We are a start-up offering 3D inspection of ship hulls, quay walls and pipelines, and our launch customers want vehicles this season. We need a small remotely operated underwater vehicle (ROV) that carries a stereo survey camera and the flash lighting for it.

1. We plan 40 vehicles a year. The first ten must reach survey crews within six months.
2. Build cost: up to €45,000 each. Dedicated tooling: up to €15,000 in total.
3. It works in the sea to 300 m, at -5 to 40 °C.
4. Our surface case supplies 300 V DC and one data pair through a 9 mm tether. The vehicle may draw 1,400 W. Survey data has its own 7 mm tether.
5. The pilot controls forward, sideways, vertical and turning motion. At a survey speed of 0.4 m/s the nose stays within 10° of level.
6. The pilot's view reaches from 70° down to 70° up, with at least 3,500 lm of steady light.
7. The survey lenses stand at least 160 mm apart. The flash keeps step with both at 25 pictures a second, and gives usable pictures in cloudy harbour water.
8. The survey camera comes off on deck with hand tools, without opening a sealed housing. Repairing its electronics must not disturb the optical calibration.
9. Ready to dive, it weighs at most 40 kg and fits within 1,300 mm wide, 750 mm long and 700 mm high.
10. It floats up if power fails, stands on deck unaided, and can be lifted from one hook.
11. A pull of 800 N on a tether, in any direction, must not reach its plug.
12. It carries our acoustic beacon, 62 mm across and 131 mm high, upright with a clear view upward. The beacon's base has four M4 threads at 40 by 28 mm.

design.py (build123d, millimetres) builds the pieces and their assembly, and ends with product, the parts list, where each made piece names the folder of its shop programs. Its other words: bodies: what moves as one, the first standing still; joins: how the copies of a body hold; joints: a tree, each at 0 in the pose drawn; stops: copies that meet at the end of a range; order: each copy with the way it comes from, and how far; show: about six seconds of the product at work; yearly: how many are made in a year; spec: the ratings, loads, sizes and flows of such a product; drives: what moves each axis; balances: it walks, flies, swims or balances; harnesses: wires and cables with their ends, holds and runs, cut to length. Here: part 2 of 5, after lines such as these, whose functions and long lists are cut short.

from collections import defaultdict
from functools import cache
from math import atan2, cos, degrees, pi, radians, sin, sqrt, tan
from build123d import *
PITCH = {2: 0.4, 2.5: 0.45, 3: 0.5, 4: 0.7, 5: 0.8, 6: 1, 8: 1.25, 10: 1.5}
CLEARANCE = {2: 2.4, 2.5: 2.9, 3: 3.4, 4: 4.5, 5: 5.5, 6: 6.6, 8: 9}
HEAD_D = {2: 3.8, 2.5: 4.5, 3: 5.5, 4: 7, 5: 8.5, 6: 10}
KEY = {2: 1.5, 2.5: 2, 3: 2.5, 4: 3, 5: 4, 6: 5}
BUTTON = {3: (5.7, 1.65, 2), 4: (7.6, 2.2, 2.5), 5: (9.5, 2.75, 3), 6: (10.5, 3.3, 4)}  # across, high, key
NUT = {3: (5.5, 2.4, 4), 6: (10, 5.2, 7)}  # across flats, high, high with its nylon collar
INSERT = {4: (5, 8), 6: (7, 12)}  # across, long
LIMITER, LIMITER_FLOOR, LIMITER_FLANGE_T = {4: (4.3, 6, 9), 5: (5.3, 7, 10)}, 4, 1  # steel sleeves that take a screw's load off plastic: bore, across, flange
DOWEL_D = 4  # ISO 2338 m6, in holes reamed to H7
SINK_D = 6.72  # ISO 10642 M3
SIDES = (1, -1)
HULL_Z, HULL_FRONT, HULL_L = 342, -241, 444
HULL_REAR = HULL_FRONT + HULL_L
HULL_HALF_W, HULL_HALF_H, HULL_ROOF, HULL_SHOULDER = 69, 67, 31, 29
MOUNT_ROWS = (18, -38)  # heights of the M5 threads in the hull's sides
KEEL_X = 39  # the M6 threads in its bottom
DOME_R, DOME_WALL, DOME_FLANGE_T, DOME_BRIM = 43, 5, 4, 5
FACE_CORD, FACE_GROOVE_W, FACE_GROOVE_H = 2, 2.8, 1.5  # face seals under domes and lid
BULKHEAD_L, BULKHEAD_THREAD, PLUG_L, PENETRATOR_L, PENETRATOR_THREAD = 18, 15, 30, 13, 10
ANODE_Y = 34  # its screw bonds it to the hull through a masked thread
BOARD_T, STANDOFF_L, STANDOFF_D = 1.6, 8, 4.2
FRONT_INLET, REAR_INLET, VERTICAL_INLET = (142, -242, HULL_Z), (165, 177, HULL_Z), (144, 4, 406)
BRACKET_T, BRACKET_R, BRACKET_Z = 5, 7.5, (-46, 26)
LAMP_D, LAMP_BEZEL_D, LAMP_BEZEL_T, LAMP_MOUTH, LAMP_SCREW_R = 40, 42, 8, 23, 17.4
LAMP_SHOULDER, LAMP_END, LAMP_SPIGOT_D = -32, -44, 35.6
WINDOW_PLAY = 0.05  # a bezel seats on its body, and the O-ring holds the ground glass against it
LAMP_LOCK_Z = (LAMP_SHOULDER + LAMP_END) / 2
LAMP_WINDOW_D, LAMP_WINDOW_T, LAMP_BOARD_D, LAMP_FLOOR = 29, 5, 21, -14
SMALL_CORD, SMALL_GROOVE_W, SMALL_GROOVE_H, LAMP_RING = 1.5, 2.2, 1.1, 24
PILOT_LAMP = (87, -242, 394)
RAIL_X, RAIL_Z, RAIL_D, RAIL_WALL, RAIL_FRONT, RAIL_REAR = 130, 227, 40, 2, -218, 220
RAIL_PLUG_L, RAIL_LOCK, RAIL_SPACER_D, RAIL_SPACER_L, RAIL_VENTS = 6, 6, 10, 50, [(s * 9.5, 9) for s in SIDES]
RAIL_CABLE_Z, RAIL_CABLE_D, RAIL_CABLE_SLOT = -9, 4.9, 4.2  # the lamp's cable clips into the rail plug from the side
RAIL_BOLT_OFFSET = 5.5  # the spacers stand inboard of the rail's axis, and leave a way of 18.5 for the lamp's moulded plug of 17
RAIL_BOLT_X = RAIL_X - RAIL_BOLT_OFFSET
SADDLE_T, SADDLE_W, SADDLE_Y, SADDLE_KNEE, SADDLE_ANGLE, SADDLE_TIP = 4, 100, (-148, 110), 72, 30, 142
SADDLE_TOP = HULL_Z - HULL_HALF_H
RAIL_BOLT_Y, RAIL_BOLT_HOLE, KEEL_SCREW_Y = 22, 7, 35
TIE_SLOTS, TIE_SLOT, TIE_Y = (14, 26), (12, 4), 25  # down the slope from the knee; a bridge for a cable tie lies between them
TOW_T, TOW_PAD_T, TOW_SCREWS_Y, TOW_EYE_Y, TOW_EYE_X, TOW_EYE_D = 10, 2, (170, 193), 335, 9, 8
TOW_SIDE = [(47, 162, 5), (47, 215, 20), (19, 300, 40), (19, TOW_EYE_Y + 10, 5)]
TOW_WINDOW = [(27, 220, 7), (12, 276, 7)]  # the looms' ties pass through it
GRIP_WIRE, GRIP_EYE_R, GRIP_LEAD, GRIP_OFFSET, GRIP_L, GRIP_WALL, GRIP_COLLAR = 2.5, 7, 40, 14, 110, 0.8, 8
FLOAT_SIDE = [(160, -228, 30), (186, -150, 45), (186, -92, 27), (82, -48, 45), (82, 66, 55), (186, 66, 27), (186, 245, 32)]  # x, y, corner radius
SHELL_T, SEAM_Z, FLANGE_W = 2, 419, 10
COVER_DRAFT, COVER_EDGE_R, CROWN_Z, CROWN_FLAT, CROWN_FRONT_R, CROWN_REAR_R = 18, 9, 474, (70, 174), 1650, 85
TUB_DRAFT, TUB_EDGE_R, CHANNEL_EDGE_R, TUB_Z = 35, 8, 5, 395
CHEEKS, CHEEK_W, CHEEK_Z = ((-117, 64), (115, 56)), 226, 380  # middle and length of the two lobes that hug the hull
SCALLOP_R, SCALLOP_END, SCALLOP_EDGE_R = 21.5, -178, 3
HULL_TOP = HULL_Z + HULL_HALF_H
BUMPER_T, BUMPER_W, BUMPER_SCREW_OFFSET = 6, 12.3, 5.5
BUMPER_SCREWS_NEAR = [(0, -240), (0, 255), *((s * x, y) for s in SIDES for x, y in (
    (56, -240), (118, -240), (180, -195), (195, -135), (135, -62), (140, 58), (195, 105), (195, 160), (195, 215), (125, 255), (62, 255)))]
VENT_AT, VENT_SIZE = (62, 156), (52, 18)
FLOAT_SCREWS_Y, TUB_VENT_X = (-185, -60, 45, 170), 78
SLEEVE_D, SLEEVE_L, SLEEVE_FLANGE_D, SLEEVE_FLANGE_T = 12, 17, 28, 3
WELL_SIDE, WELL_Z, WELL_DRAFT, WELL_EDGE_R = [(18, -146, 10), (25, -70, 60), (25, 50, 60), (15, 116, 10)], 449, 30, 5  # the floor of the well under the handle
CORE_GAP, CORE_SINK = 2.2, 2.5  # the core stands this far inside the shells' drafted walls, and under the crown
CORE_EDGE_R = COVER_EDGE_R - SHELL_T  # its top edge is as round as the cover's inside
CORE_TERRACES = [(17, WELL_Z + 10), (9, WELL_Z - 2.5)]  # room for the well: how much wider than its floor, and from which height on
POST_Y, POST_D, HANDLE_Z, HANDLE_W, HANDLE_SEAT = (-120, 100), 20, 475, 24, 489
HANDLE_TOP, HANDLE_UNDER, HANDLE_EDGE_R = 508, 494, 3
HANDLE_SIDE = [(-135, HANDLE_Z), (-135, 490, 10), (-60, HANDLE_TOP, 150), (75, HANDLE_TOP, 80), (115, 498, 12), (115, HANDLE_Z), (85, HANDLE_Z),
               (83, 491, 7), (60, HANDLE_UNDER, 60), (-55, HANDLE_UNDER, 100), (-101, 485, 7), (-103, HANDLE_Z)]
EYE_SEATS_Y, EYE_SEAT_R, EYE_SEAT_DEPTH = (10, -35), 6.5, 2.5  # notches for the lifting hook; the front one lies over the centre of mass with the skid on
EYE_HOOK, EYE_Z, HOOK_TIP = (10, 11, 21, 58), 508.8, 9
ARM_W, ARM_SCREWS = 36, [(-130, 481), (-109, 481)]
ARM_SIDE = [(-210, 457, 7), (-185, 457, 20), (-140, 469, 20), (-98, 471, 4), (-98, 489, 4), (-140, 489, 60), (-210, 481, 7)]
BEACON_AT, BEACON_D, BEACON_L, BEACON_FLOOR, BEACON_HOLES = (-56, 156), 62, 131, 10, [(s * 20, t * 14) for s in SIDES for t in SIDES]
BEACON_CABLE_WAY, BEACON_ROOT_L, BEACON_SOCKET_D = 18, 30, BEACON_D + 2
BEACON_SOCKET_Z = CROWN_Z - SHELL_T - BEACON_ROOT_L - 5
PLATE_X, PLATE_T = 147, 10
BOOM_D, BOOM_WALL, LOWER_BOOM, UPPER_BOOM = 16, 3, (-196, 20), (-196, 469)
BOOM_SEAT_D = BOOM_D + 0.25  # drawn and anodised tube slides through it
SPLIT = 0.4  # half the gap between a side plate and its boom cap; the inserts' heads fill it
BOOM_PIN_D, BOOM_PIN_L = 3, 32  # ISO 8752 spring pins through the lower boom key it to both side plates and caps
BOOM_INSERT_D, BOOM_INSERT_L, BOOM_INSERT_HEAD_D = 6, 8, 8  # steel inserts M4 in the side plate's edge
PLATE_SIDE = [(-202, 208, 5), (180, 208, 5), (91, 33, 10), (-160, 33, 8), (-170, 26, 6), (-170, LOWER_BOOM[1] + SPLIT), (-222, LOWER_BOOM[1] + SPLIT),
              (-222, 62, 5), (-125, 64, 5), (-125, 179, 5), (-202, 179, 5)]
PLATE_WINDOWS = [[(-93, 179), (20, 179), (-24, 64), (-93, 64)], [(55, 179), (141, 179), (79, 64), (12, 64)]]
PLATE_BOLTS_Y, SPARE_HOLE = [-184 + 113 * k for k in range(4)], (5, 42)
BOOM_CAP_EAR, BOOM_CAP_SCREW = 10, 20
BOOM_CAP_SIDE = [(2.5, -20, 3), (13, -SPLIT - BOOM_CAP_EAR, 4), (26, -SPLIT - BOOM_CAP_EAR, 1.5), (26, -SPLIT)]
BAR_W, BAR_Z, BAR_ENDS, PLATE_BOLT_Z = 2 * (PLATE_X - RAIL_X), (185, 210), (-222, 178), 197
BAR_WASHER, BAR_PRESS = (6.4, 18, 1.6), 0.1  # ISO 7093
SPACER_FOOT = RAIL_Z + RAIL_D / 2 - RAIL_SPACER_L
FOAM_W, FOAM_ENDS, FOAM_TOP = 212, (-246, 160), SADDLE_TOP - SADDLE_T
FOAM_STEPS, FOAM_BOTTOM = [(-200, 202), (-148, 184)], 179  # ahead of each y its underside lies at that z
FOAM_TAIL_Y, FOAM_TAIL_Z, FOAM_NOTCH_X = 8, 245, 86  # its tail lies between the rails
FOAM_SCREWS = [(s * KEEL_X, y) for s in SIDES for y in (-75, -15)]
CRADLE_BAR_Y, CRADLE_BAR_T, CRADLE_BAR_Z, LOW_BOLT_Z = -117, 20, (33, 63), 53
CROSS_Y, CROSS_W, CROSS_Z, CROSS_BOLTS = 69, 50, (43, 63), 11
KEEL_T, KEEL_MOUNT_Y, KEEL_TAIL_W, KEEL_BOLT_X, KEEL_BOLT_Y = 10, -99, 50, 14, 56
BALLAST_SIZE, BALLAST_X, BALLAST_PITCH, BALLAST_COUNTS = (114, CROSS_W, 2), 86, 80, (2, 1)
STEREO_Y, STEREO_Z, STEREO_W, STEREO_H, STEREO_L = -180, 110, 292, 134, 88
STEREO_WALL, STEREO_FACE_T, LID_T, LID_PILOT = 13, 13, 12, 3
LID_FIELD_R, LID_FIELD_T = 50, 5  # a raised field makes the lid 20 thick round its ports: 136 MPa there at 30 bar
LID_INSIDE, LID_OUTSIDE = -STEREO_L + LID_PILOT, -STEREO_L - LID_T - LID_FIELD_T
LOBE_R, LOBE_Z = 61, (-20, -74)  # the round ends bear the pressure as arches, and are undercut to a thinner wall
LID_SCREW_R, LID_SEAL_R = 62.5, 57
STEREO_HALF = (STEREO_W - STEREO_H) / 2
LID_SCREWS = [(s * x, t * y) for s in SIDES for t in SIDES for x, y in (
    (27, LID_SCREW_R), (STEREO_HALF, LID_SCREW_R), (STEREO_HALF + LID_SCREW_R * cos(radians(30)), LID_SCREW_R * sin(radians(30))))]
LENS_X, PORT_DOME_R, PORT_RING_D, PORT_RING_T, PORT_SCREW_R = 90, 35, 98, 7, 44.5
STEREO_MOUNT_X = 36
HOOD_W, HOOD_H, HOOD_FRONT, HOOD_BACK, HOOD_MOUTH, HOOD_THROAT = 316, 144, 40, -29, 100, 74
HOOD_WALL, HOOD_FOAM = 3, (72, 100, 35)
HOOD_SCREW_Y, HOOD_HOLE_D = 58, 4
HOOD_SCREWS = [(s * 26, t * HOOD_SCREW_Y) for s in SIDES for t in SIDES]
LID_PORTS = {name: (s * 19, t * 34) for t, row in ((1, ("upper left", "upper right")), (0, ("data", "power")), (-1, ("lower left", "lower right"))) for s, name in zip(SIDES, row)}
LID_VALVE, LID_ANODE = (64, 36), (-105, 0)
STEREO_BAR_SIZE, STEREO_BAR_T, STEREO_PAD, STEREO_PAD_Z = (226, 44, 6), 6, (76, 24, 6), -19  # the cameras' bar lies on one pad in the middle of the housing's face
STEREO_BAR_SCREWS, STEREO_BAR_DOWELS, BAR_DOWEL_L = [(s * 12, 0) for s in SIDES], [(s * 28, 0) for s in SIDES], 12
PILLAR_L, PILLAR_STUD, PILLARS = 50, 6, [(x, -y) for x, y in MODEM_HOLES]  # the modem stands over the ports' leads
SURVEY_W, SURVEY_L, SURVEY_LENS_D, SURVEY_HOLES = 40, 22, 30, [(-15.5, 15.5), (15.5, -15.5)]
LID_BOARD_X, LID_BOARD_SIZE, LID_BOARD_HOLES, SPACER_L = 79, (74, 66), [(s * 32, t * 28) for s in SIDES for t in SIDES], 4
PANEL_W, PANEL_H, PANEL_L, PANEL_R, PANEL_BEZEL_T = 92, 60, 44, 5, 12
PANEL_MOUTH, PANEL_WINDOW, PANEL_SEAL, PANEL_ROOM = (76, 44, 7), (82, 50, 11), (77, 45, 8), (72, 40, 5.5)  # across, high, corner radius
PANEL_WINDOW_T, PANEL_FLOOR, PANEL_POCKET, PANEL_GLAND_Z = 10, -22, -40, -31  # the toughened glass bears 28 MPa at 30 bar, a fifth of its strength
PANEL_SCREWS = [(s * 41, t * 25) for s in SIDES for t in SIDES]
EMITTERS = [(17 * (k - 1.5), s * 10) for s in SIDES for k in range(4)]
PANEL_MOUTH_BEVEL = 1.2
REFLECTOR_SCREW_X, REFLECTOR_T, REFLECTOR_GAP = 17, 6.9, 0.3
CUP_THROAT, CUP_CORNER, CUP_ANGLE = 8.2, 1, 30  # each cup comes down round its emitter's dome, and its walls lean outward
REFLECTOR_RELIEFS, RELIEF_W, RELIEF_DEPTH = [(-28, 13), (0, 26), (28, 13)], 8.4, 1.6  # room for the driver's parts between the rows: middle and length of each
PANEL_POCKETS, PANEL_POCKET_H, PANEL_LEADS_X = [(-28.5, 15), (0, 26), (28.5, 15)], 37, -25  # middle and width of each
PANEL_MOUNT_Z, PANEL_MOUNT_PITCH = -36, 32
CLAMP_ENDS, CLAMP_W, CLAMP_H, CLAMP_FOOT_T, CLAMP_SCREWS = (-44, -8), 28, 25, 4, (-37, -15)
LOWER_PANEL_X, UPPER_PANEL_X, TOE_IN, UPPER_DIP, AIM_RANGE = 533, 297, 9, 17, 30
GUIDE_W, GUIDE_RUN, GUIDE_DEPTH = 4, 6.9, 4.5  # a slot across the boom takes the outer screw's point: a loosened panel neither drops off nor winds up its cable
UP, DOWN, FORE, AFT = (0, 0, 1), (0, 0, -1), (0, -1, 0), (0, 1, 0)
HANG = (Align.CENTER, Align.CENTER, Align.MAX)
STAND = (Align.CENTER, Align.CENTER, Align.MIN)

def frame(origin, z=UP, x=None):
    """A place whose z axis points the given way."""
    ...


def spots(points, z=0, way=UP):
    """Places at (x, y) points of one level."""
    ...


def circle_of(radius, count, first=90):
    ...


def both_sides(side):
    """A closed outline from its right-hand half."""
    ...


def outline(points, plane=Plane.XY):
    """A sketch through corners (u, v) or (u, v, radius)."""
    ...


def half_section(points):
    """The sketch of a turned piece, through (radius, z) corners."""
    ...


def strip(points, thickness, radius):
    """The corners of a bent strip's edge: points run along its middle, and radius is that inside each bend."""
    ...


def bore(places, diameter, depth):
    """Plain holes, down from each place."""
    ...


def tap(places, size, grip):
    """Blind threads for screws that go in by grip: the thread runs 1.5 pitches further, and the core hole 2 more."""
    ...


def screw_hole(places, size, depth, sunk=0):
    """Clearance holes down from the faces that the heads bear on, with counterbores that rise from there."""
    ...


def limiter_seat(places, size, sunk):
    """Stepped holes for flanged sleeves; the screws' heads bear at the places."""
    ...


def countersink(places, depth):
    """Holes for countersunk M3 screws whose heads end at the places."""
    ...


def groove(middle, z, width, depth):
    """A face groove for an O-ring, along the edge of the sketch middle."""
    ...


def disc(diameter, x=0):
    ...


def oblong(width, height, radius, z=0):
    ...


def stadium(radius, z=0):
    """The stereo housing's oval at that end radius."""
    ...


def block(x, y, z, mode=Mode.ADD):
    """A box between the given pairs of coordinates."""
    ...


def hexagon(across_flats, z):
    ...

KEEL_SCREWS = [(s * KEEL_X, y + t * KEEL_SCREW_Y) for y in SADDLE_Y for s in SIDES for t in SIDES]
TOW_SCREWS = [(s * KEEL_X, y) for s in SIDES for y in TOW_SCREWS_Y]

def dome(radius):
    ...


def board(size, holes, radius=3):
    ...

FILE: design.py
# ======================================================================== Lamps, saddles and rails
def make_lamp_body():
    r, spigot_r = LAMP_D / 2, LAMP_SPIGOT_D / 2
    with BuildPart() as body:
        revolve(half_section([(0, -LAMP_BEZEL_T), (r, -LAMP_BEZEL_T), (r, LAMP_SHOULDER), (spigot_r, LAMP_SHOULDER), (spigot_r, LAMP_END + 1), (spigot_r - 1, LAMP_END), (0, LAMP_END)]), Axis.Z)
        bore(spots([(0, 0)]), LAMP_BOARD_D + 0.5, -LAMP_FLOOR)
        bore(spots([(0, 0)]), 10 - PITCH[10], -LAMP_END)
        tap(spots([(0, 0)], LAMP_END, DOWN), 10, PENETRATOR_THREAD)
        groove(disc(LAMP_RING + SMALL_CORD), -LAMP_BEZEL_T, SMALL_GROOVE_W, -SMALL_GROOVE_H)
        tap(spots(circle_of(LAMP_SCREW_R, 6), -LAMP_BEZEL_T), 2.5, 5)
        tap([frame((spigot_r, 0, LAMP_LOCK_Z), (1, 0, 0))], 4, 6)
    return body.part


def make_lamp_bezel():
    """Of the body's alloy, as the penetrator is, and clear-anodised: in sea water they form no couple with it."""
    r, mouth, seat = LAMP_BEZEL_D / 2, LAMP_MOUTH / 2, LAMP_WINDOW_D / 2 + 0.1
    lip, back = LAMP_WINDOW_T + WINDOW_PLAY - LAMP_BEZEL_T, -LAMP_BEZEL_T
    with BuildPart() as bezel:
        revolve(half_section([(mouth + 2, 0), (r - 0.6, 0), (r, -0.6), (r, back), (seat, back), (seat, lip), (mouth, lip), (mouth, -2)]), Axis.Z)
        screw_hole(spots(circle_of(LAMP_SCREW_R, 6), -2.5), 2.5, LAMP_BEZEL_T, sunk=2.5)
    return bezel.part


def make_lamp_board():
    with BuildPart() as bare:
        extrude(disc(LAMP_BOARD_D), amount=BOARD_T)
    return bare.part


def make_lamp_bracket():
    """About the lamp's axis. Its foot lies on the hull's side and shoulder, so one screw holds it."""
    side, shoulder = HULL_HALF_W - PILOT_LAMP[0], HULL_Z + HULL_SHOULDER - PILOT_LAMP[2]
    screw_y = shoulder - HULL_SHOULDER + MOUNT_ROWS[0]
    with BuildPart() as holder:
        with BuildSketch() as plan:
            Circle(LAMP_BEZEL_D / 2)
            Polygon((side, screw_y - 8), (side + 10, screw_y - 8), (side + 10, -10), (side - 8, shoulder + 12), (side - 8, shoulder + 8), (side, shoulder), align=None)
            fillet([v for v in plan.vertices() if abs(Vector(v.X, v.Y).length - LAMP_BEZEL_D / 2) < 0.01 and v.X < 0], 3.5)
            fillet(plan.vertices().sort_by_distance((side, shoulder, 0))[0], 3.5)
            Circle(LAMP_SPIGOT_D / 2 + 0.1, mode=Mode.SUBTRACT)
        extrude(amount=LAMP_SHOULDER - LAMP_LOCK_Z, both=True)
        screw_hole([frame((side + BRACKET_T, screw_y, 0), (1, 0, 0))], 5, BRACKET_T, sunk=6)
        screw_hole([frame((0, -LAMP_BEZEL_D / 2, 0), (0, -1, 0))], 4, 6)
    return holder.part


def saddle_path():
    """The middle line of a saddle seen from the front, down from the hull's bottom."""
    drop = SADDLE_TOP - SADDLE_T - RAIL_Z - RAIL_D / 2
    low = -SADDLE_T / 2 - drop
    return both_sides([(SADDLE_TIP, low), (SADDLE_KNEE + drop / tan(radians(SADDLE_ANGLE)), low), (SADDLE_KNEE, -SADDLE_T / 2)])


def on_slope(s, along, lift=0):
    """A place on top of a saddle's slope."""
    return Pos(s * SADDLE_KNEE, 0, -SADDLE_T / 2) * Rot(0, s * SADDLE_ANGLE, 0) * Pos(s * along, 0, SADDLE_T / 2 + lift)


def make_saddle():
    with BuildPart() as saddle:
        extrude(outline(strip(saddle_path(), SADDLE_T, SADDLE_T), Plane.XZ), amount=SADDLE_W / 2, both=True)
        screw_hole(spots([(s * KEEL_X, t * KEEL_SCREW_Y) for s in SIDES for t in SIDES]), 6, SADDLE_T)
        bore(spots([(s * RAIL_BOLT_X, t * RAIL_BOLT_Y) for s in SIDES for t in SIDES]), RAIL_BOLT_HOLE, 40)
        with BuildSketch(*(Plane(Pos(0, TIE_Y, 0) * on_slope(s, along)) for s in SIDES for along in TIE_SLOTS)):
            SlotOverall(*TIE_SLOT, rotation=90)
        extrude(amount=-SADDLE_T, mode=Mode.SUBTRACT)
    return saddle.part


RAIL_BOLTS_Y = [y + t * RAIL_BOLT_Y for y in SADDLE_Y for t in SIDES]


def make_rail():
    """Along y, as on the left; on the right it lies upside down. Its bolts pass it in spacers, so that they don't flatten it."""
    with BuildPart() as rail:
        with BuildSketch(Plane.XZ.offset(-RAIL_FRONT)):
            Circle(RAIL_D / 2)
            Circle(RAIL_D / 2 - RAIL_WALL, mode=Mode.SUBTRACT)
        extrude(amount=RAIL_FRONT - RAIL_REAR)
        bore(spots([(-RAIL_BOLT_OFFSET, y) for y in RAIL_BOLTS_Y], RAIL_D / 2), RAIL_SPACER_D + 0.2, RAIL_D)
        screw_hole(spots([(0, RAIL_FRONT + RAIL_LOCK), (0, RAIL_REAR - RAIL_LOCK)], RAIL_D / 2), 4, RAIL_D)
    return rail.part


def make_rail_plug():
    """z aft from the rail's end, y up. The rail floods and drains through it."""
    r, spigot_r, through = RAIL_D / 2, LAMP_SPIGOT_D / 2, RAIL_PLUG_L + 2 * RAIL_LOCK
    with BuildPart() as plug:
        revolve(half_section([(0, RAIL_PLUG_L), (r, RAIL_PLUG_L, 1), (r, 0), (spigot_r, 0), (spigot_r, 1 - 2 * RAIL_LOCK), (spigot_r - 1, -2 * RAIL_LOCK), (0, -2 * RAIL_LOCK)]), Axis.Z)
        bore(spots([(0, RAIL_CABLE_Z), *RAIL_VENTS], RAIL_PLUG_L), RAIL_CABLE_D, through)
        block((-RAIL_CABLE_SLOT / 2, RAIL_CABLE_SLOT / 2), (-RAIL_D, RAIL_CABLE_Z), (-through, through), Mode.SUBTRACT)
        tap([frame((0, spigot_r, -RAIL_LOCK), (0, 1, 0))], 4, 8)
    return plug.part


def make_tow_arm():
    """Under the hull's stern. It takes the tethers' pull on the centre line, guards the plugs, and holds their cables under the rear jets."""
    with BuildPart() as arm:
        extrude(outline(both_sides(TOW_SIDE)) - outline(both_sides(TOW_WINDOW)), amount=TOW_T, dir=DOWN)
        screw_hole(spots(TOW_SCREWS), 6, TOW_T)
        bore(spots([(s * TOW_EYE_X, TOW_EYE_Y) for s in SIDES]), TOW_EYE_D, TOW_T)
    return arm.part


def make_tow_pad():
    """Keeps the steel arm off the hull's aluminium, and lets the rear cap slide off over it."""
    half, front, _ = TOW_SIDE[0]
    with BuildPart() as pad:
        extrude(outline(both_sides([(half, y, 5) for y in (front, HULL_REAR - 1)])), amount=TOW_PAD_T, dir=UP)
        screw_hole(spots(TOW_SCREWS, TOW_PAD_T), 6, TOW_PAD_T)
    return pad.part


# ======================================================================== Float
@cache
def float_plan(grow=0):
    """The shells' outline at their seam, grown outward."""
    wire = outline(both_sides(FLOAT_SIDE)).faces()[0].outer_wire()
    face = Face(wire.offset_2d(grow) if grow else wire)
    return face if face.normal_at().Z > 0 else -face


def crown(sink):
    """The float's top from the side: a long rise, a flat and a short fall aft."""
    front, rear = CROWN_FLAT
    r1, r2, top = CROWN_FRONT_R - sink, CROWN_REAR_R - sink, CROWN_Z - sink
    nose, tail = (front - 300, top - r1 + sqrt(r1 ** 2 - 300 ** 2)), (rear + r2, top - r2)
    with BuildSketch(Plane.YZ) as side:
        with BuildLine():
            TangentArc((front, top), nose, tangent=(-1, 0))
            Line((front, top), (rear, top))
            TangentArc((rear, top), tail, tangent=(1, 0))
            Polyline(tail, (nose[0], tail[1]), nose)
        make_face()
    return side.sketch


def seam_inset(depth, draft):
    """How far inside the plan a drafted face meets the seam, if it lies depth under the shell's outside."""
    return depth / cos(radians(draft)) - SHELL_T * tan(radians(draft))


def well_plan(grow, z):
    """The outline of the well's floor, grown outward, at the height z."""
    with BuildSketch(Plane.XY.offset(z)) as plan:
        add(outline(both_sides(WELL_SIDE)))
        if grow:
            offset(amount=grow)
    return plan.sketch


def crown_rim(body):
    """The edges where the crown meets the drafted wall."""
    return [e for e in body.edges() if e.bounding_box().min.Z > SEAM_Z + 1 and not (e.bounding_box().size.Y < 0.1 and round(e.center().Y) in CROWN_FLAT)]


@cache
def cover_body(depth):
    """All that lies deeper than depth under the cover's outside."""
    with BuildPart() as body:
        extrude(float_plan(-seam_inset(depth, COVER_DRAFT)).moved(Pos(0, 0, SEAM_Z)), amount=CROWN_Z - SEAM_Z + 1, taper=COVER_DRAFT)
        extrude(crown(depth), amount=250, both=True, mode=Mode.INTERSECT)
        fillet(crown_rim(body), COVER_EDGE_R - depth)
        grow, high = depth * tan(radians(45 - WELL_DRAFT / 2)), CROWN_Z + 1 - WELL_Z
        loft([well_plan(grow + rise * tan(radians(WELL_DRAFT)), WELL_Z - depth + rise) for rise in (0, high)], ruled=True, mode=Mode.SUBTRACT)
        fillet([e for e in body.edges(Select.NEW) if not e.bounding_box().min.Z < WELL_Z + 1 < e.bounding_box().max.Z and abs(e.center().X) < 45], WELL_EDGE_R)
    return body.part


def hull_channel(grow):
    """The room that the hull's roof takes out of the float, across y."""
    roof, top = HULL_ROOF + 1 + grow * tan(radians(22.5)), HULL_TOP + grow
    return outline(both_sides([(roof + 40, top - 40), (roof, top)]), Plane.XZ)


@cache
def tub_body(depth):
    """All that lies deeper than depth inside the lower shell's outside."""
    floor = TUB_Z + depth
    with BuildPart() as body:
        extrude((-float_plan(-seam_inset(depth, TUB_DRAFT))).moved(Pos(0, 0, SEAM_Z)), amount=SEAM_Z - floor, taper=TUB_DRAFT)
        fillet(body.faces().sort_by(Axis.Z)[0].edges(), TUB_EDGE_R - depth)
        shrink = depth * (1 / cos(radians(TUB_DRAFT)) - tan(radians(TUB_DRAFT)))
        for y, length in CHEEKS:
            with BuildSketch(Plane((0, y, floor), x_dir=(1, 0, 0), z_dir=DOWN)):
                RectangleRounded(CHEEK_W - 2 * shrink, length - 2 * shrink, 24 - shrink)
            extrude(amount=TUB_Z - CHEEK_Z, taper=TUB_DRAFT)
        fillet(body.edges().group_by(Axis.Z)[0], TUB_EDGE_R - depth)
        extrude(hull_channel(depth), amount=300, both=True, mode=Mode.SUBTRACT)
        flanks = [f for f in body.faces().filter_by(GeomType.PLANE) if abs(abs(f.normal_at().X) - cos(radians(45))) < 0.01]
        fillet([e for f in flanks for e in f.edges() if e.center().Z < HULL_TOP + depth - 0.1], CHANNEL_EDGE_R - depth)
        for s in SIDES:
            r, centre = SCALLOP_R + depth, (s * PILOT_LAMP[0], SCALLOP_END, PILOT_LAMP[2])
            with BuildSketch(Plane(centre, x_dir=DOWN, z_dir=(1, 0, 0))):
                with BuildLine():
                    Polyline((r, 0), (r, -80), (0, -80), (0, r))
                    RadiusArc((0, r), (r, 0), r)
                make_face()
            revolve(axis=Axis(centre, AFT), mode=Mode.SUBTRACT)
            hollow = [f for f in body.faces() if f.geom_type in (GeomType.CYLINDER, GeomType.SPHERE) and abs(f.radius - r) < 0.01 and s * f.center().X > 0]
            fillet([e for f in hollow for e in f.edges() if sum(e in g.edges() for g in hollow) == 1], SCALLOP_EDGE_R - depth)
    return body.part


@cache
def bumper_screws():
    line = float_plan(BUMPER_SCREW_OFFSET).outer_wire()
    return [tuple(line.closest_points(Vertex(x, y, 0))[0])[:2] for x, y in BUMPER_SCREWS_NEAR]


def float_openings(vent_x=VENT_AT[0]):
    """What runs through all layers of the float: the handle's posts and the two slots that let the air out."""
    with BuildSketch(Plane.XY.offset(CROWN_Z + 1)) as plan:
        with Locations(*((0, y) for y in POST_Y)):
            Circle(POST_D / 2 + 1)
        with Locations(*((s * vent_x, VENT_AT[1]) for s in SIDES)):
            SlotOverall(*VENT_SIZE)
    extrude(plan.sketch, amount=-100, mode=Mode.SUBTRACT)


BEACON_SCREWS = [(BEACON_AT[0] + x, BEACON_AT[1] + y) for x, y in BEACON_HOLES]


def make_float_cover():
    with BuildPart() as cover:
        add(cover_body(0))
        extrude(float_plan(FLANGE_W).moved(Pos(0, 0, SEAM_Z)), amount=SHELL_T)
        add(cover_body(SHELL_T), mode=Mode.SUBTRACT)
        float_openings()
        bore(spots(bumper_screws(), SEAM_Z + SHELL_T), 3.8, SHELL_T)
        screw_hole(spots(BEACON_SCREWS, CROWN_Z), 4, 2 * SHELL_T)
    return cover.part


def make_float_tub():
    with BuildPart() as tub:
        add(tub_body(0))
        extrude(float_plan(FLANGE_W).moved(Pos(0, 0, SEAM_Z)), amount=-SHELL_T)
        add(tub_body(SHELL_T), mode=Mode.SUBTRACT)
        float_openings(TUB_VENT_X)
        bore(spots(bumper_screws(), SEAM_Z), 3.8, SHELL_T)
        bore(spots([(0, y) for y in FLOAT_SCREWS_Y], SEAM_Z), 6.5, 20)
        bore(spots([(s * TUB_VENT_X, y) for s in SIDES for y, _ in CHEEKS], CHEEK_Z, DOWN), 6.5, 2 * SHELL_T)  # drains
    return tub.part


def sleeve_seats(points, floor):
    """Holes in foam for the sleeves that stand on floor."""
    bore(spots(points, floor + 100), SLEEVE_FLANGE_D + 2, 100 - SLEEVE_L)
    bore(spots(points, floor + SLEEVE_L), SLEEVE_D + 1, SLEEVE_L)


def core_terrace(grow, z):
    return outline(both_sides([(x + grow, y + end * grow, radius + grow) for (x, y, radius), end in zip(WELL_SIDE, (-1, 0, 0, 1))]), Plane.XY.offset(z))


def make_float_core():
    """Rigid closed-cell PMI foam of 150 kg/m3, which crushes at 5.7 MPa, 1.9 times the rated depth; sealed with epoxy."""
    plan = float_plan(-CORE_GAP).moved(Pos(0, 0, SEAM_Z))
    floor, roof = TUB_Z + SHELL_T + 0.5, HULL_TOP + SHELL_T
    with BuildPart() as core:
        extrude(plan, amount=CROWN_Z - SEAM_Z, taper=COVER_DRAFT)
        extrude(crown(CORE_SINK), amount=250, both=True, mode=Mode.INTERSECT)
        fillet(crown_rim(core), CORE_EDGE_R)
        for grow, z in CORE_TERRACES:
            extrude(core_terrace(grow, z), amount=CROWN_Z - z, dir=UP, mode=Mode.SUBTRACT)
        extrude(-plan, amount=SEAM_Z - floor, taper=TUB_DRAFT)
        block((-48, 48), (-300, 300), (floor, roof), Mode.SUBTRACT)
        with BuildSketch(Plane.XY.offset(floor)), Locations(*((s * PILOT_LAMP[0], SCALLOP_END - 50) for s in SIDES)):
            SlotCenterToCenter(100, 2 * (SCALLOP_R + SHELL_T + 1), rotation=90)
        extrude(amount=SEAM_Z - 1 - floor, mode=Mode.SUBTRACT)
        float_openings()
        sleeve_seats([(0, y) for y in FLOAT_SCREWS_Y], roof)
        bore(spots([BEACON_AT], CROWN_Z), BEACON_SOCKET_D, CROWN_Z - BEACON_SOCKET_Z)
    return core.part


def bumper(way):
    """The half of the rim that lies toward way along y. Its skirt hides both flanges."""
    top = SEAM_Z + SHELL_T + BUMPER_T
    with BuildPart() as rim:
        extrude(float_plan(BUMPER_W).moved(Pos(0, 0, top)), amount=-BUMPER_T - 2 * SHELL_T)
        extrude(float_plan(0.5).moved(Pos(0, 0, top)), amount=-BUMPER_T, mode=Mode.SUBTRACT)
        extrude(float_plan(FLANGE_W + 0.3).moved(Pos(0, 0, top - BUMPER_T)), amount=-2 * SHELL_T, mode=Mode.SUBTRACT)
        bore(spots(bumper_screws(), top), 3.8, BUMPER_T)
        split(bisect_by=Plane((0, VERTICAL_INLET[1] + way, 0), z_dir=(0, way, 0)))
    return rim.part


def make_front_bumper():
    return bumper(-1)


def make_rear_bumper():
    return bumper(1)


def make_foam_sleeve():
    top = SLEEVE_L + SLEEVE_FLANGE_T
    with BuildPart() as sleeve:
        revolve(half_section([(0, 0), (SLEEVE_D / 2 - 0.5, 0), (SLEEVE_D / 2, 0.5), (SLEEVE_D / 2, SLEEVE_L), (SLEEVE_FLANGE_D / 2, SLEEVE_L), (SLEEVE_FLANGE_D / 2, top), (0, top)]), Axis.Z)
        screw_hole(spots([(0, 0)], top), 5, top)
    return sleeve.part


def make_handle_post():
    with BuildPart() as post:
        extrude(disc(POST_D), amount=HANDLE_Z - HULL_TOP)
        chamfer(post.edges().filter_by(GeomType.CIRCLE), 0.5)
        screw_hole(spots([(0, 0)], HANDLE_Z - HULL_TOP), 6, HANDLE_Z - HULL_TOP)
    return post.part


def make_handle():
    with BuildPart() as handle:
        with BuildSketch(Plane.YZ) as side:
            add(outline(HANDLE_SIDE))
            with Locations(*((y, HANDLE_UNDER + EYE_SEAT_DEPTH - EYE_SEAT_R) for y in EYE_SEATS_Y)):
                Circle(EYE_SEAT_R, mode=Mode.SUBTRACT)
            fillet(side.vertices(Select.LAST), HANDLE_EDGE_R + 1)
        extrude(amount=HANDLE_W / 2, both=True)
        fillet(handle.edges().filter_by(Plane.YZ), HANDLE_EDGE_R)
        screw_hole(spots([(0, y) for y in POST_Y], HANDLE_SEAT), 6, HANDLE_SEAT - HANDLE_Z, sunk=20)
        bore([frame((HANDLE_W / 2, y, z), (1, 0, 0)) for y, z in ARM_SCREWS], 4, HANDLE_W)  # M4 through
    return handle.part


ARM_SET_SCREWS = [frame((s * 10, UPPER_BOOM[0] - CLAMP_W / 2, UPPER_BOOM[1]), FORE) for s in SIDES]


def make_boom_arm():
    with BuildPart() as arm:
        extrude(outline(ARM_SIDE, Plane.YZ), amount=ARM_W / 2, both=True)
        with BuildSketch(Plane.XY.offset(HANDLE_TOP)), Locations((0, HANDLE_SIDE[0][0] - 4 + 40)):  # the fork round the handle's foot
            RectangleRounded(HANDLE_W + 0.2, 80, 4.5)
        extrude(amount=-60, mode=Mode.SUBTRACT)
        bore([frame((ARM_W / 2, *UPPER_BOOM), (1, 0, 0))], BOOM_SEAT_D, ARM_W)
        bore(ARM_SET_SCREWS, 5, CLAMP_W / 2)  # M5
        screw_hole([frame((s * (HANDLE_W / 2 + 4), y, z), (s, 0, 0)) for s in SIDES for y, z in ARM_SCREWS], 4, 5, sunk=3)
    return arm.part


def make_beacon_foot():
    r, seat = BEACON_D / 2 + 4, BEACON_D / 2 + 0.2
    with BuildPart() as foot:
        revolve(half_section([(BEACON_CABLE_WAY / 2, 0), (r, 0), (r, 2 * BEACON_FLOOR - 2), (r - 2, 2 * BEACON_FLOOR), (seat, 2 * BEACON_FLOOR), (seat, BEACON_FLOOR), (BEACON_CABLE_WAY / 2, BEACON_FLOOR)]), Axis.Z)
        screw_hole(spots(BEACON_HOLES, BEACON_FLOOR), 4, BEACON_FLOOR)
    return foot.part


def make_beacon_root():
    """Backs the cover under the beacon, and leads a knock on it into the core."""
    r, way_r = BEACON_D / 2, BEACON_CABLE_WAY / 2
    with BuildPart() as root:
        revolve(half_section([(way_r, 0), (r, 0), (r, 1 - BEACON_ROOT_L), (r - 1, -BEACON_ROOT_L), (way_r, -BEACON_ROOT_L)]), Axis.Z)
        block((-r, r), (CROWN_FLAT[1] - BEACON_AT[1], r), (-1.5, 0), Mode.SUBTRACT)  # where the cover falls away
        screw_hole(spots(BEACON_HOLES), 4, BEACON_ROOT_L)
    return root.part


# ======================================================================== Skid
TOP_BOLTS = [(y, PLATE_BOLT_Z) for y in PLATE_BOLTS_Y]
LOW_BOLTS = [(CRADLE_BAR_Y, LOW_BOLT_Z), *((CROSS_Y + s * CROSS_BOLTS, LOW_BOLT_Z) for s in SIDES)]


def make_side_plate():
    """Lies flat: x aft, y up."""
    with BuildPart() as plate:
        extrude(outline(PLATE_SIDE), amount=PLATE_T, dir=UP)
        for window in PLATE_WINDOWS:
            extrude(outline([(*corner, 5) for corner in window]), amount=PLATE_T, dir=UP, mode=Mode.SUBTRACT)
        bore(spots([LOWER_BOOM], PLATE_T), BOOM_D, PLATE_T)
        screw_hole(spots(TOP_BOLTS + LOW_BOLTS, PLATE_T), 6, PLATE_T)
        screw_hole(spots([SPARE_HOLE], PLATE_T), 5, PLATE_T)
        edge = frame((*LOWER_BOOM, PLATE_T / 2), (0, -1, 0))
        bore([edge], BOOM_PIN_D, BOOM_PIN_L / 2 + 1)
        bore([edge * Pos(s * BOOM_CAP_SCREW, 0, -SPLIT) for s in SIDES], BOOM_INSERT_D, BOOM_INSERT_L + 3)
    return plate.part


def make_boom_cap():
    """About the boom's axis. It shuts the pinned boom in; its screws tighten steel sleeves on the side plate's inserts, so no plastic bears their preload."""
    with BuildPart() as cap:
        extrude(outline(both_sides(BOOM_CAP_SIDE)), amount=PLATE_T, dir=UP)
        bore(spots([(0, 0)], PLATE_T), BOOM_D, PLATE_T)
        edge = frame((0, 0, PLATE_T / 2), (0, 1, 0))
        bore([edge], BOOM_PIN_D, BOOM_PIN_L / 2 + 0.5)
        bore([edge * Pos(s * BOOM_CAP_SCREW, 0, -SPLIT) for s in SIDES], LIMITER[4][1] + 0.1, BOOM_CAP_EAR)
    return cap.part


def rail_bar(s):
    """Along y, under the rail of side s, to which it stays bolted."""
    with BuildPart() as bar:
        block((-BAR_W / 2, BAR_W / 2), BAR_ENDS, BAR_Z)
        bore([frame((0, BAR_ENDS[1], RAIL_Z), AFT)], RAIL_D, BAR_ENDS[1] - BAR_ENDS[0])
        seats = [(-s * RAIL_BOLT_OFFSET, y) for y in RAIL_BOLTS_Y]
        bore(spots(seats, RAIL_Z), RAIL_SPACER_D - BAR_PRESS, RAIL_SPACER_L)
        bore(spots(seats, SPACER_FOOT), BAR_WASHER[1] + 1, SPACER_FOOT - BAR_Z[0])
        bore([frame((BAR_W / 2, y, PLATE_BOLT_Z), (1, 0, 0)) for y in PLATE_BOLTS_Y], INSERT[6][0], BAR_W)
    return bar.part


def make_rail_bar():
    return rail_bar(1)


def make_right_rail_bar():
    return rail_bar(-1)


STEREO_MOUNTS = [(s * STEREO_MOUNT_X, y) for y in (CRADLE_BAR_Y, KEEL_MOUNT_Y) for s in SIDES]
STEREO_SEAT = STEREO_Z - STEREO_H / 2
MOUNT_GRIP = LIMITER_FLOOR + LIMITER_FLANGE_T
KEEL_BOLTS = [(s * KEEL_BOLT_X, KEEL_BOLT_Y) for s in SIDES]
BALLAST_BOLTS = [(s * BALLAST_X + t * BALLAST_PITCH / 2, CROSS_Y) for s in SIDES for t in SIDES]


def make_keel():
    """Ties the stereo housing to the cross member, so that it can't nod on the cradle bar. Its tail and sunk screws stay clear of the deck."""
    front, half = CRADLE_BAR_Y + CRADLE_BAR_T / 2 + 0.5, STEREO_MOUNT_X + 12
    side = [(half, front, 4), (half, KEEL_MOUNT_Y + 30, 20), (KEEL_TAIL_W / 2, CROSS_Y - CROSS_W, 20), (KEEL_TAIL_W / 2, KEEL_BOLT_Y + 11, 4)]
    with BuildPart() as keel:
        extrude(outline(both_sides(side)), amount=KEEL_T, dir=DOWN)
        limiter_seat(spots(STEREO_MOUNTS[2:] + KEEL_BOLTS, -MOUNT_GRIP, DOWN), 5, KEEL_T)
    return keel.part

def make_foam_block():
    """The same foam as the float's core. It lifts against both saddles, and four sleeves hang it on the hull."""
    waist = (FOAM_TAIL_Y, SADDLE_Y[1] - SADDLE_W / 2)
    with BuildPart() as foam:
        extrude(outline(both_sides([(FOAM_W / 2, y, 4) for y in FOAM_ENDS]), Plane.XY.offset(FOAM_BOTTOM)), amount=FOAM_TOP - FOAM_BOTTOM, dir=UP)
        for y, z in FOAM_STEPS:
            block((-FOAM_W, FOAM_W), (FOAM_ENDS[0], y), (FOAM_BOTTOM, z), Mode.SUBTRACT)
        block((-FOAM_W, FOAM_W), waist, (FOAM_TAIL_Z, FOAM_TOP), Mode.SUBTRACT)
        with BuildSketch(Plane.XY.offset(FOAM_TOP)):  # room for the saddles' slopes
            for y, length in zip(SADDLE_Y, (SADDLE_W + 2, SADDLE_W + 40)):
                with Locations(*((s * FOAM_W / 2, y) for s in SIDES)):
                    RectangleRounded(FOAM_W - 2 * SADDLE_KNEE + 8, length, 11)
        extrude(amount=FOAM_TAIL_Z - FOAM_TOP, mode=Mode.SUBTRACT)
        with BuildSketch(Plane.XY.offset(FOAM_TAIL_Z)), Locations(*((s * FOAM_W / 2, sum(waist) / 2) for s in SIDES)):  # ways for the upper panels' cables
            RectangleRounded(FOAM_W - 2 * FOAM_NOTCH_X, 40, 11)
        extrude(amount=FOAM_BOTTOM - FOAM_TAIL_Z, mode=Mode.SUBTRACT)
        bore(spots(KEEL_SCREWS, FOAM_TOP), 14, 8)  # room for the saddles' screws
        bore(spots([(-KEEL_X, ANODE_Y)], FOAM_TOP), 14, FOAM_TOP - FOAM_BOTTOM)  # a key reaches the anode's screw
        for seat in spots(FOAM_SCREWS, SADDLE_TOP - SLEEVE_L):
            bore([seat], SLEEVE_FLANGE_D + 2, FOAM_TOP - FOAM_BOTTOM)
            bore([seat * Pos(0, 0, SLEEVE_L)], SLEEVE_D + 1, SLEEVE_L)
    return foam.part


def make_cradle_bar():
    """Carries the stereo housing between the side plates. Lies flat, about the housing's middle."""
    low, high = (z - STEREO_Z for z in CRADLE_BAR_Z)
    with BuildPart() as bar:
        block((-PLATE_X, PLATE_X), (low, high), (-CRADLE_BAR_T / 2, CRADLE_BAR_T / 2))
        extrude(stadium(STEREO_H / 2), amount=CRADLE_BAR_T, both=True, mode=Mode.SUBTRACT)
        bore([frame((s * PLATE_X, LOW_BOLT_Z - STEREO_Z, 0), (s, 0, 0)) for s in SIDES], INSERT[6][0], INSERT[6][1] + 4)
        limiter_seat([frame((s * STEREO_MOUNT_X, -STEREO_H / 2 - MOUNT_GRIP, 0), (0, -1, 0)) for s in SIDES], 5, 10)
    return bar.part


def make_cross_member():
    """Solid steel: it is the fixed ballast, as low as the skid allows."""
    with BuildPart() as member:
        block((-PLATE_X, PLATE_X), (CROSS_Y - CROSS_W / 2, CROSS_Y + CROSS_W / 2), CROSS_Z)
        tap([frame((s * PLATE_X, CROSS_Y + t * CROSS_BOLTS, LOW_BOLT_Z), (s, 0, 0)) for s in SIDES for t in SIDES], 6, 14)
        tap(spots(KEEL_BOLTS, CROSS_Z[0], DOWN), 5, 7)
        bore(spots(BALLAST_BOLTS, CROSS_Z[1]), 6, CROSS_Z[1] - CROSS_Z[0])  # M6
    return member.part


def make_trim_weight():
    """Two stacks of them hang under the cross member; their numbers are set in a tank, for lift and for heel."""
    with BuildPart() as weight:
        extrude(oblong(*BALLAST_SIZE[:2], 4), amount=BALLAST_SIZE[2])
        screw_hole(spots([(s * BALLAST_PITCH / 2, 0) for s in SIDES], BALLAST_SIZE[2]), 6, BALLAST_SIZE[2])
    return weight.part


def boom_length(panel_x):
    return 2 * (panel_x + CLAMP_ENDS[1])


def boom(panel_x):
    with BuildPart() as tube:
        with BuildSketch(Plane.YZ):
            Circle(BOOM_D / 2)
            Circle(BOOM_D / 2 - BOOM_WALL, mode=Mode.SUBTRACT)
        extrude(amount=boom_length(panel_x) / 2, both=True)
        with BuildSketch(Plane.XZ.offset(BOOM_D / 2 - GUIDE_DEPTH)), GridLocations(2 * (panel_x + CLAMP_SCREWS[1]), 0, 2, 1):
            SlotCenterToCenter(GUIDE_RUN, GUIDE_W, rotation=90)
        extrude(amount=BOOM_D, mode=Mode.SUBTRACT)
    return tube.part


BOOM_PINS = [(s * (PLATE_X + PLATE_T / 2), 0) for s in SIDES]


def make_lower_boom():
    with BuildPart() as tube:
        add(boom(LOWER_PANEL_X))
        bore(spots(BOOM_PINS, BOOM_D), BOOM_PIN_D, 2 * BOOM_D)
    return tube.part


def make_upper_boom():
    return boom(UPPER_PANEL_X)


# ======================================================================== Stereo camera
PORT_SCREWS = [(s * LENS_X + x, y) for s in SIDES for x, y in circle_of(PORT_SCREW_R, 6)]


def make_stereo_housing():
    r = STEREO_H / 2
    with BuildPart() as housing:
        extrude(stadium(r), amount=-STEREO_L)
        extrude(stadium(r - STEREO_WALL, -STEREO_FACE_T), amount=-STEREO_L, mode=Mode.SUBTRACT)
        bore(spots([(s * STEREO_HALF, 0) for s in SIDES], LOBE_Z[0]), 2 * LOBE_R, LOBE_Z[0] - LOBE_Z[1])
        extrude(oblong(*STEREO_PAD, STEREO_PAD_Z), amount=-STEREO_FACE_T - STEREO_PAD_Z)
        tap(spots(STEREO_BAR_SCREWS, STEREO_PAD_Z, DOWN), 4, 10)
        bore(spots(STEREO_BAR_DOWELS, STEREO_PAD_Z, DOWN), DOWEL_D, BAR_DOWEL_L - STEREO_BAR_T + 1)
        bore(spots([(s * LENS_X, 0) for s in SIDES]), 2 * (PORT_DOME_R - DOME_WALL), STEREO_FACE_T)
        for s in SIDES:
            groove(disc(2 * PORT_DOME_R, s * LENS_X), 0, FACE_GROOVE_W, -FACE_GROOVE_H)
        groove(stadium(LID_SEAL_R), -STEREO_L, FACE_GROOVE_W, FACE_GROOVE_H)
        tap(spots(PORT_SCREWS), 3, 6)
        tap(spots(HOOD_SCREWS), 4, 9)
        tap(spots(LID_SCREWS, -STEREO_L, DOWN), 4, 8)
        tap([frame((x, -r, STEREO_Y - y), (0, -1, 0)) for x, y in STEREO_MOUNTS], 5, 7)
    return housing.part


def make_stereo_lid():
    """Its sealing face lies at z = 0, and its pilot above."""
    with BuildPart() as lid:
        extrude(stadium(STEREO_H / 2), amount=-LID_T)
        extrude(stadium(STEREO_H / 2 - STEREO_WALL - 0.1), amount=LID_PILOT)
        extrude(stadium(LID_FIELD_R, -LID_T), amount=-LID_FIELD_T)
        screw_hole(spots(LID_SCREWS), 4, LID_T)
        bore(spots([*LID_PORTS.values(), LID_VALVE], LID_PILOT), 10, LID_INSIDE - LID_OUTSIDE)  # M10 ports
        tap(spots([LID_ANODE], -LID_T - LID_FIELD_T, DOWN), 6, 8)
        tap(spots(PILLARS, LID_PILOT), 3, PILLAR_STUD)
        tap(spots([(s * LID_BOARD_X + x, y) for s in SIDES for x, y in LID_BOARD_HOLES], LID_PILOT), 3, 5)
    return lid.part


def make_port_dome():
    return dome(PORT_DOME_R)


def make_port_ring():
    with BuildPart() as ring:
        extrude(disc(PORT_RING_D), amount=PORT_RING_T)
        bore([frame((0, 0, PORT_RING_T))], 2 * PORT_DOME_R + 1, PORT_RING_T)
        bore([frame((0, 0, 0), DOWN)], 2 * (PORT_DOME_R + DOME_BRIM) + 0.5, DOME_FLANGE_T)
        screw_hole(spots(circle_of(PORT_SCREW_R, 6), 4), 3, 4, sunk=3)
    return ring.part


def make_stereo_bar():
    """One plate locates both cameras by their lens barrels. It is dowelled to the housing at its middle alone, so the pressure bends neither it nor its joint."""
    with BuildPart() as bar:
        extrude(oblong(*STEREO_BAR_SIZE), amount=STEREO_BAR_T)
        bore(spots([(s * LENS_X, 0) for s in SIDES], STEREO_BAR_T), SURVEY_LENS_D + 0.1, STEREO_BAR_T)
        bore(spots(STEREO_BAR_DOWELS[:1], STEREO_BAR_T), DOWEL_D, STEREO_BAR_T)
        with BuildSketch(), Locations(STEREO_BAR_DOWELS[1]):  # the second dowel only clocks it
            SlotCenterToCenter(1, DOWEL_D + 0.02)
        extrude(amount=STEREO_BAR_T, mode=Mode.SUBTRACT)
        screw_hole(spots(STEREO_BAR_SCREWS, STEREO_BAR_T), 4, STEREO_BAR_T)
        screw_hole(spots([(s * (LENS_X + x), s * y) for s in SIDES for x, y in SURVEY_HOLES], 5), 3, 5, sunk=3)
    return bar.part


def funnel(s, wall=0):
    """Sections of the square funnel in front of a lens; its outer corners are cut back to stay within the oval."""
    sections = []
    for size, z, corner in ((HOOD_THROAT, PORT_RING_T + 0.5, 5), (HOOD_MOUTH, HOOD_FRONT, 9)):
        h = size / 2 + wall
        corners = [(-h, -h), (h - corner, -h), (h, corner - h), (h, h - corner), (h - corner, h), (-h, h)]
        sections.append(outline([(s * (LENS_X + x), s * y) for x, y in corners], Plane.XY.offset(z)))
    return sections


def make_hood():
    """A flooded shell that stands on four bosses."""
    with BuildPart() as room:
        extrude(stadium(STEREO_H / 2 + 0.4, HOOD_BACK), amount=HOOD_FRONT - HOOD_WALL - HOOD_BACK)
        for s in SIDES:
            loft(funnel(s, HOOD_WALL), ruled=True, mode=Mode.SUBTRACT)
        bore(spots(HOOD_SCREWS, HOOD_FRONT), 14, HOOD_FRONT)
    with BuildPart() as hood:
        with BuildSketch(Plane.XY.offset(HOOD_BACK)):
            SlotOverall(HOOD_W, HOOD_H)
        extrude(amount=HOOD_FRONT - HOOD_BACK)
        fillet(hood.edges().group_by(Axis.Z)[-1], 1.5)
        add(room.part, mode=Mode.SUBTRACT)
        for s in SIDES:
            loft(funnel(s), ruled=True, mode=Mode.SUBTRACT)
        screw_hole(spots(HOOD_SCREWS, HOOD_FRONT - 4), 4, HOOD_FRONT, sunk=4)
        bore(spots([(0, s * HOOD_SCREW_Y) for s in SIDES], HOOD_FRONT), HOOD_HOLE_D, HOOD_WALL)
        bore([frame((0, s * HOOD_H / 2, HOOD_FRONT / 4), (0, s, 0)) for s in SIDES], 8, 2 * HOOD_WALL)  # vent and drain
    return hood.part


def make_hood_foam():
    """Fills the hood between its funnels and lifts the camera's nose. The same foam as the float's core."""
    with BuildPart() as foam:
        extrude(oblong(*HOOD_FOAM[:2], 4), amount=-HOOD_FOAM[2])
    return foam.part


def make_strobe_board():
    return board(LID_BOARD_SIZE, LID_BOARD_HOLES)


# ======================================================================== Strobe panel
REFLECTOR_SCREWS = [(s * REFLECTOR_SCREW_X, 0) for s in SIDES]
PANEL_BOARD = (PANEL_ROOM[0] - 1, PANEL_ROOM[1] - 1)


def make_panel_body():
    with BuildPart() as body:
        extrude(oblong(PANEL_W, PANEL_H, PANEL_R, -PANEL_BEZEL_T), amount=PANEL_BEZEL_T - PANEL_L)
        extrude(oblong(*PANEL_ROOM), amount=PANEL_FLOOR, mode=Mode.SUBTRACT)
        with BuildSketch():  # dry pockets; the board lies on the ribs and ledges between them
            for x, width in PANEL_POCKETS:
                with Locations((x, 0)):
                    RectangleRounded(width, PANEL_POCKET_H, PANEL_ROOM[2])
        extrude(amount=PANEL_POCKET, mode=Mode.SUBTRACT)
        groove(oblong(*PANEL_SEAL), -PANEL_BEZEL_T, SMALL_GROOVE_W, -SMALL_GROOVE_H)
        screw_hole(spots(PANEL_SCREWS, 5 - PANEL_L, DOWN), 3, PANEL_L, sunk=5)
        tap(spots(REFLECTOR_SCREWS, PANEL_FLOOR), 3, 7)
        tap(spots(REFLECTOR_SCREWS[:1], -PANEL_L, DOWN), 4, 6)  # for the anode
        tap([frame((k * PANEL_MOUNT_PITCH, s * PANEL_H / 2, PANEL_MOUNT_Z), (0, s, 0)) for s in SIDES for k in (-1, 0, 1)], 4, 6)
        bore([frame((-PANEL_W / 2, 0, PANEL_GLAND_Z), (-1, 0, 0))], 10, PENETRATOR_THREAD)  # M10
    return body.part


def make_panel_bezel():
    with BuildPart() as bezel:
        extrude(oblong(PANEL_W, PANEL_H, PANEL_R), amount=-PANEL_BEZEL_T)
        extrude(oblong(*PANEL_MOUTH), amount=-PANEL_BEZEL_T, mode=Mode.SUBTRACT)
        chamfer(bezel.faces().sort_by(Axis.Z)[-1].inner_wires()[0].edges(), PANEL_MOUTH_BEVEL)
        extrude(oblong(PANEL_WINDOW[0] + 0.8, PANEL_WINDOW[1] + 0.8, PANEL_WINDOW[2] + 0.4, -PANEL_BEZEL_T), amount=PANEL_WINDOW_T + WINDOW_PLAY, mode=Mode.SUBTRACT)
        tap(spots(PANEL_SCREWS, -PANEL_BEZEL_T, DOWN), 3, 8)
    return bezel.part


def make_reflector():
    """Its face, at z = 0, lies just behind the window; its feet clamp the board."""
    high = -PANEL_BEZEL_T - REFLECTOR_GAP - PANEL_FLOOR - BOARD_T
    with BuildPart() as reflector:
        extrude(oblong(*PANEL_BOARD, PANEL_ROOM[2]), amount=-REFLECTOR_T)
        with Locations(*REFLECTOR_SCREWS):
            Cylinder(3.5, high, align=HANG)
        with BuildSketch(Plane.XY.offset(-REFLECTOR_T)), Locations(*EMITTERS):
            RectangleRounded(CUP_THROAT, CUP_THROAT, CUP_CORNER)
        extrude(amount=REFLECTOR_T, taper=-CUP_ANGLE, mode=Mode.SUBTRACT)
        with BuildSketch(Plane.XY.offset(-REFLECTOR_T)):
            for x, length in REFLECTOR_RELIEFS:
                with Locations((x, 0)):
                    RectangleRounded(length, RELIEF_W, 1.8)
        extrude(amount=RELIEF_DEPTH, mode=Mode.SUBTRACT)
        countersink(spots(REFLECTOR_SCREWS), high)
    return reflector.part


def make_panel_board():
    return board(PANEL_BOARD, REFLECTOR_SCREWS, PANEL_ROOM[2])


def make_panel_clamp():
    """x along the boom, z toward the panel. The foot's slot lets the panel toe in."""
    top = CLAMP_H / 2
    with BuildPart() as clamp:
        extrude(outline(both_sides([(CLAMP_W / 2, -top, 9), (CLAMP_W / 2, top)]), Plane.YZ.offset(CLAMP_ENDS[0])), amount=CLAMP_ENDS[1] - CLAMP_ENDS[0], dir=(1, 0, 0))
        tip = PANEL_MOUNT_PITCH + 8
        foot = [(CLAMP_ENDS[1], -CLAMP_W / 2), (tip, -CLAMP_W / 2, 6), (tip, CLAMP_W / 2, 6), (CLAMP_ENDS[1], CLAMP_W / 2)]
        extrude(outline(foot, Plane.XY.offset(top)), amount=CLAMP_FOOT_T, dir=DOWN)
        bore([frame((CLAMP_ENDS[1], 0, 0), (1, 0, 0))], BOOM_SEAT_D, CLAMP_ENDS[1] - CLAMP_ENDS[0])
        bore([frame((x, CLAMP_W / 2, 0), (0, 1, 0)) for x in CLAMP_SCREWS], 5, CLAMP_W)  # M5 in both walls, for either side
        screw_hole(spots([(0, 0)], top), 4, CLAMP_FOOT_T)
        with BuildSketch(Plane.XY.offset(top)):
            with BuildLine(mode=Mode.PRIVATE):
                swing = CenterArc((0, 0), PANEL_MOUNT_PITCH, -TOE_IN - 3, 2 * (TOE_IN + 3))
            SlotArc(swing.edge(), CLEARANCE[4])
        extrude(amount=-CLAMP_FOOT_T, mode=Mode.SUBTRACT)
    return clamp.part


# ======================================================================== Bought parts
def shank(size, length):
    """The lower corners of a screw's half section."""
    return [(0, -length), (0.38 * size, -length), (size / 2, 0.12 * size - length)]


def cap_screw(size, length):
    r = HEAD_D[size] / 2
    with BuildPart() as screw:
        revolve(half_section([*shank(size, length), (size / 2, 0), (r, 0), (r, 0.9 * size), (0.9 * r, size), (0, size)]), Axis.Z)
        extrude(hexagon(KEY[size], size), amount=-0.55 * size, mode=Mode.SUBTRACT)
    return screw.part


def button_screw(size, length):
    across, high, key = BUTTON[size]
    with BuildPart() as screw:
        revolve(half_section([*shank(size, length), (size / 2, 0), (across / 2, 0), (across / 2, 0.15 * high), (0.4 * across, 0.62 * high, high), (0.21 * across, high), (0, high)]), Axis.Z)
        extrude(hexagon(key, high), amount=-0.6 * high, mode=Mode.SUBTRACT)
    return screw.part


def countersunk_screw(length):
    with BuildPart() as screw:
        revolve(half_section([*shank(3, length), (1.5, 1.5 - SINK_D / 2), (SINK_D / 2, 0), (0, 0)]), Axis.Z)
        extrude(hexagon(2, 0), amount=-1.3, mode=Mode.SUBTRACT)
    return screw.part


def set_screw(size, length):
    with BuildPart() as screw:
        revolve(half_section([*shank(size, length), (size / 2, 0), (0, 0)]), Axis.Z)
        extrude(hexagon(size / 2, 0), amount=-0.4 * length, mode=Mode.SUBTRACT)
    return screw.part


def guide_screw():
    with BuildPart() as screw:
        revolve(half_section([(0, -8), (1.75, -8), (1.75, -5.5), (2.5, -5), (2.5, 0), (0, 0)]), Axis.Z)
        extrude(hexagon(2.5, 0), amount=-3, mode=Mode.SUBTRACT)
    return screw.part


def tapping_screw():
    with BuildPart() as screw:
        revolve(half_section([(0, -9.5), (0.2, -9.5), (1.1, -7.7), (1.1, 0), (2.1, 0), (2.1, 1.1), (1.4, 1.8), (0, 1.8)]), Axis.Z)
    return screw.part


def lock_nut(size):
    across, high, collar = NUT[size]
    with BuildPart() as body:
        extrude(hexagon(across, 0), amount=high)
        with Locations((0, 0, high)):
            Cone(0.47 * across, 0.4 * across, collar - high, align=STAND)
        bore(spots([(0, 0)], collar), size, collar)
    return body.part


def dome_nut():
    with BuildPart() as body:
        extrude(hexagon(8, 0), amount=4)
        revolve(half_section([(0, 4), (3.8, 4), (3.8, 10, 3.6), (0, 10)]), Axis.Z)
        bore(spots([(0, 0)], 0, DOWN), 5, 6)
    return body.part


def ring(inside, outside, length):
    """Inserts, standoffs, spacers and washers; it hangs below z = 0 if length is negative."""
    with BuildPart() as body:
        with BuildSketch():
            Circle(outside / 2)
            Circle(inside / 2, mode=Mode.SUBTRACT)
        extrude(amount=length)
    return body.part


def limiter(size, length=MOUNT_GRIP):
    """Its flange's top lies at z = 0."""
    inside, across, flange = LIMITER[size]
    with BuildPart() as sleeve:
        add(ring(inside, flange, -LIMITER_FLANGE_T))
        add(ring(inside, across, -length))
    return sleeve.part


def headed_insert():
    """Its head stands on z = 0."""
    with BuildPart() as insert:
        add(ring(4, BOOM_INSERT_D, -BOOM_INSERT_L))
        add(ring(4, BOOM_INSERT_HEAD_D, 2 * SPLIT))
    return insert.part


def pane(shape, thickness):
    with BuildPart() as glass:
        extrude(shape, amount=thickness)
    return glass.part


def snap_hook(wire, upper, lower, high):
    """In the xz plane about the centre of its lower bow, with its back toward x. Its wire gate is shut, and drawn in one with it"""
    lean, r = 2 * atan2(lower - upper, high), 0.15 * wire
    out, along = Vector(-cos(lean), 0, sin(lean)), Vector(sin(lean), 0, cos(lean))
    heel, nose = out * lower, Vector(lower - upper, 0, high) + out * upper
    root = Location(Plane(heel + along * (HOOK_TIP - 0.7 * wire), x_dir=FORE, z_dir=along))
    tip = Vector(0, wire / 2 + r, high - 2 * HOOK_TIP + wire)
    with BuildPart() as hook:
        with BuildLine():
            Line(heel + along * HOOK_TIP, heel)
            ThreePointArc(heel, (0, 0, -lower), (lower, 0, 0))
            Line((lower, 0, 0), (lower, 0, high))
            ThreePointArc((lower, 0, high), (lower - upper, 0, high + upper), nose)
            Line(nose, nose - along * HOOK_TIP)
        with BuildSketch(Plane(heel + along * HOOK_TIP, z_dir=along)):
            Circle(wire / 2)
        sweep()
        with Locations(*(root * frame((s * (wire / 2 + r + 0.1), 0, -r), tuple(tip.normalized())) for s in SIDES)):
            Cylinder(r, tip.length + 2 * r, align=STAND)
        with Locations(*(root * frame(end, (1, 0, 0)) for end in ((0, 0, 0), tip))):
            Cylinder(0.8 * r, wire + 2 * r)
    return hook.part


def cable_grip(cable_d):
    """Its eye lies in the xz plane about z = 0, and its mesh closes round the cable as it is pulled. The mesh is drawn as a tube"""
    top, wall_x = -GRIP_EYE_R - GRIP_LEAD, GRIP_OFFSET - cable_d / 2 - GRIP_WALL / 2 - GRIP_WIRE / 2
    with BuildPart() as grip:
        Torus(GRIP_EYE_R, GRIP_WIRE / 2, rotation=(90, 0, 0))
        with Locations((0, 0, GRIP_WIRE - GRIP_EYE_R)):  # ferrule
            Cylinder(GRIP_WIRE, 5 * GRIP_WIRE, align=HANG)
        loft([Pos(x, 0, z) * disc(GRIP_WIRE) for x, z in ((0, -GRIP_EYE_R - GRIP_WIRE), (wall_x, top - 6))])
        with Locations((GRIP_OFFSET, 0, top)):
            add(ring(cable_d, cable_d + 2 * GRIP_WALL, -GRIP_L))
            add(ring(cable_d, cable_d + 4 * GRIP_WALL, -GRIP_COLLAR))
    return grip.part
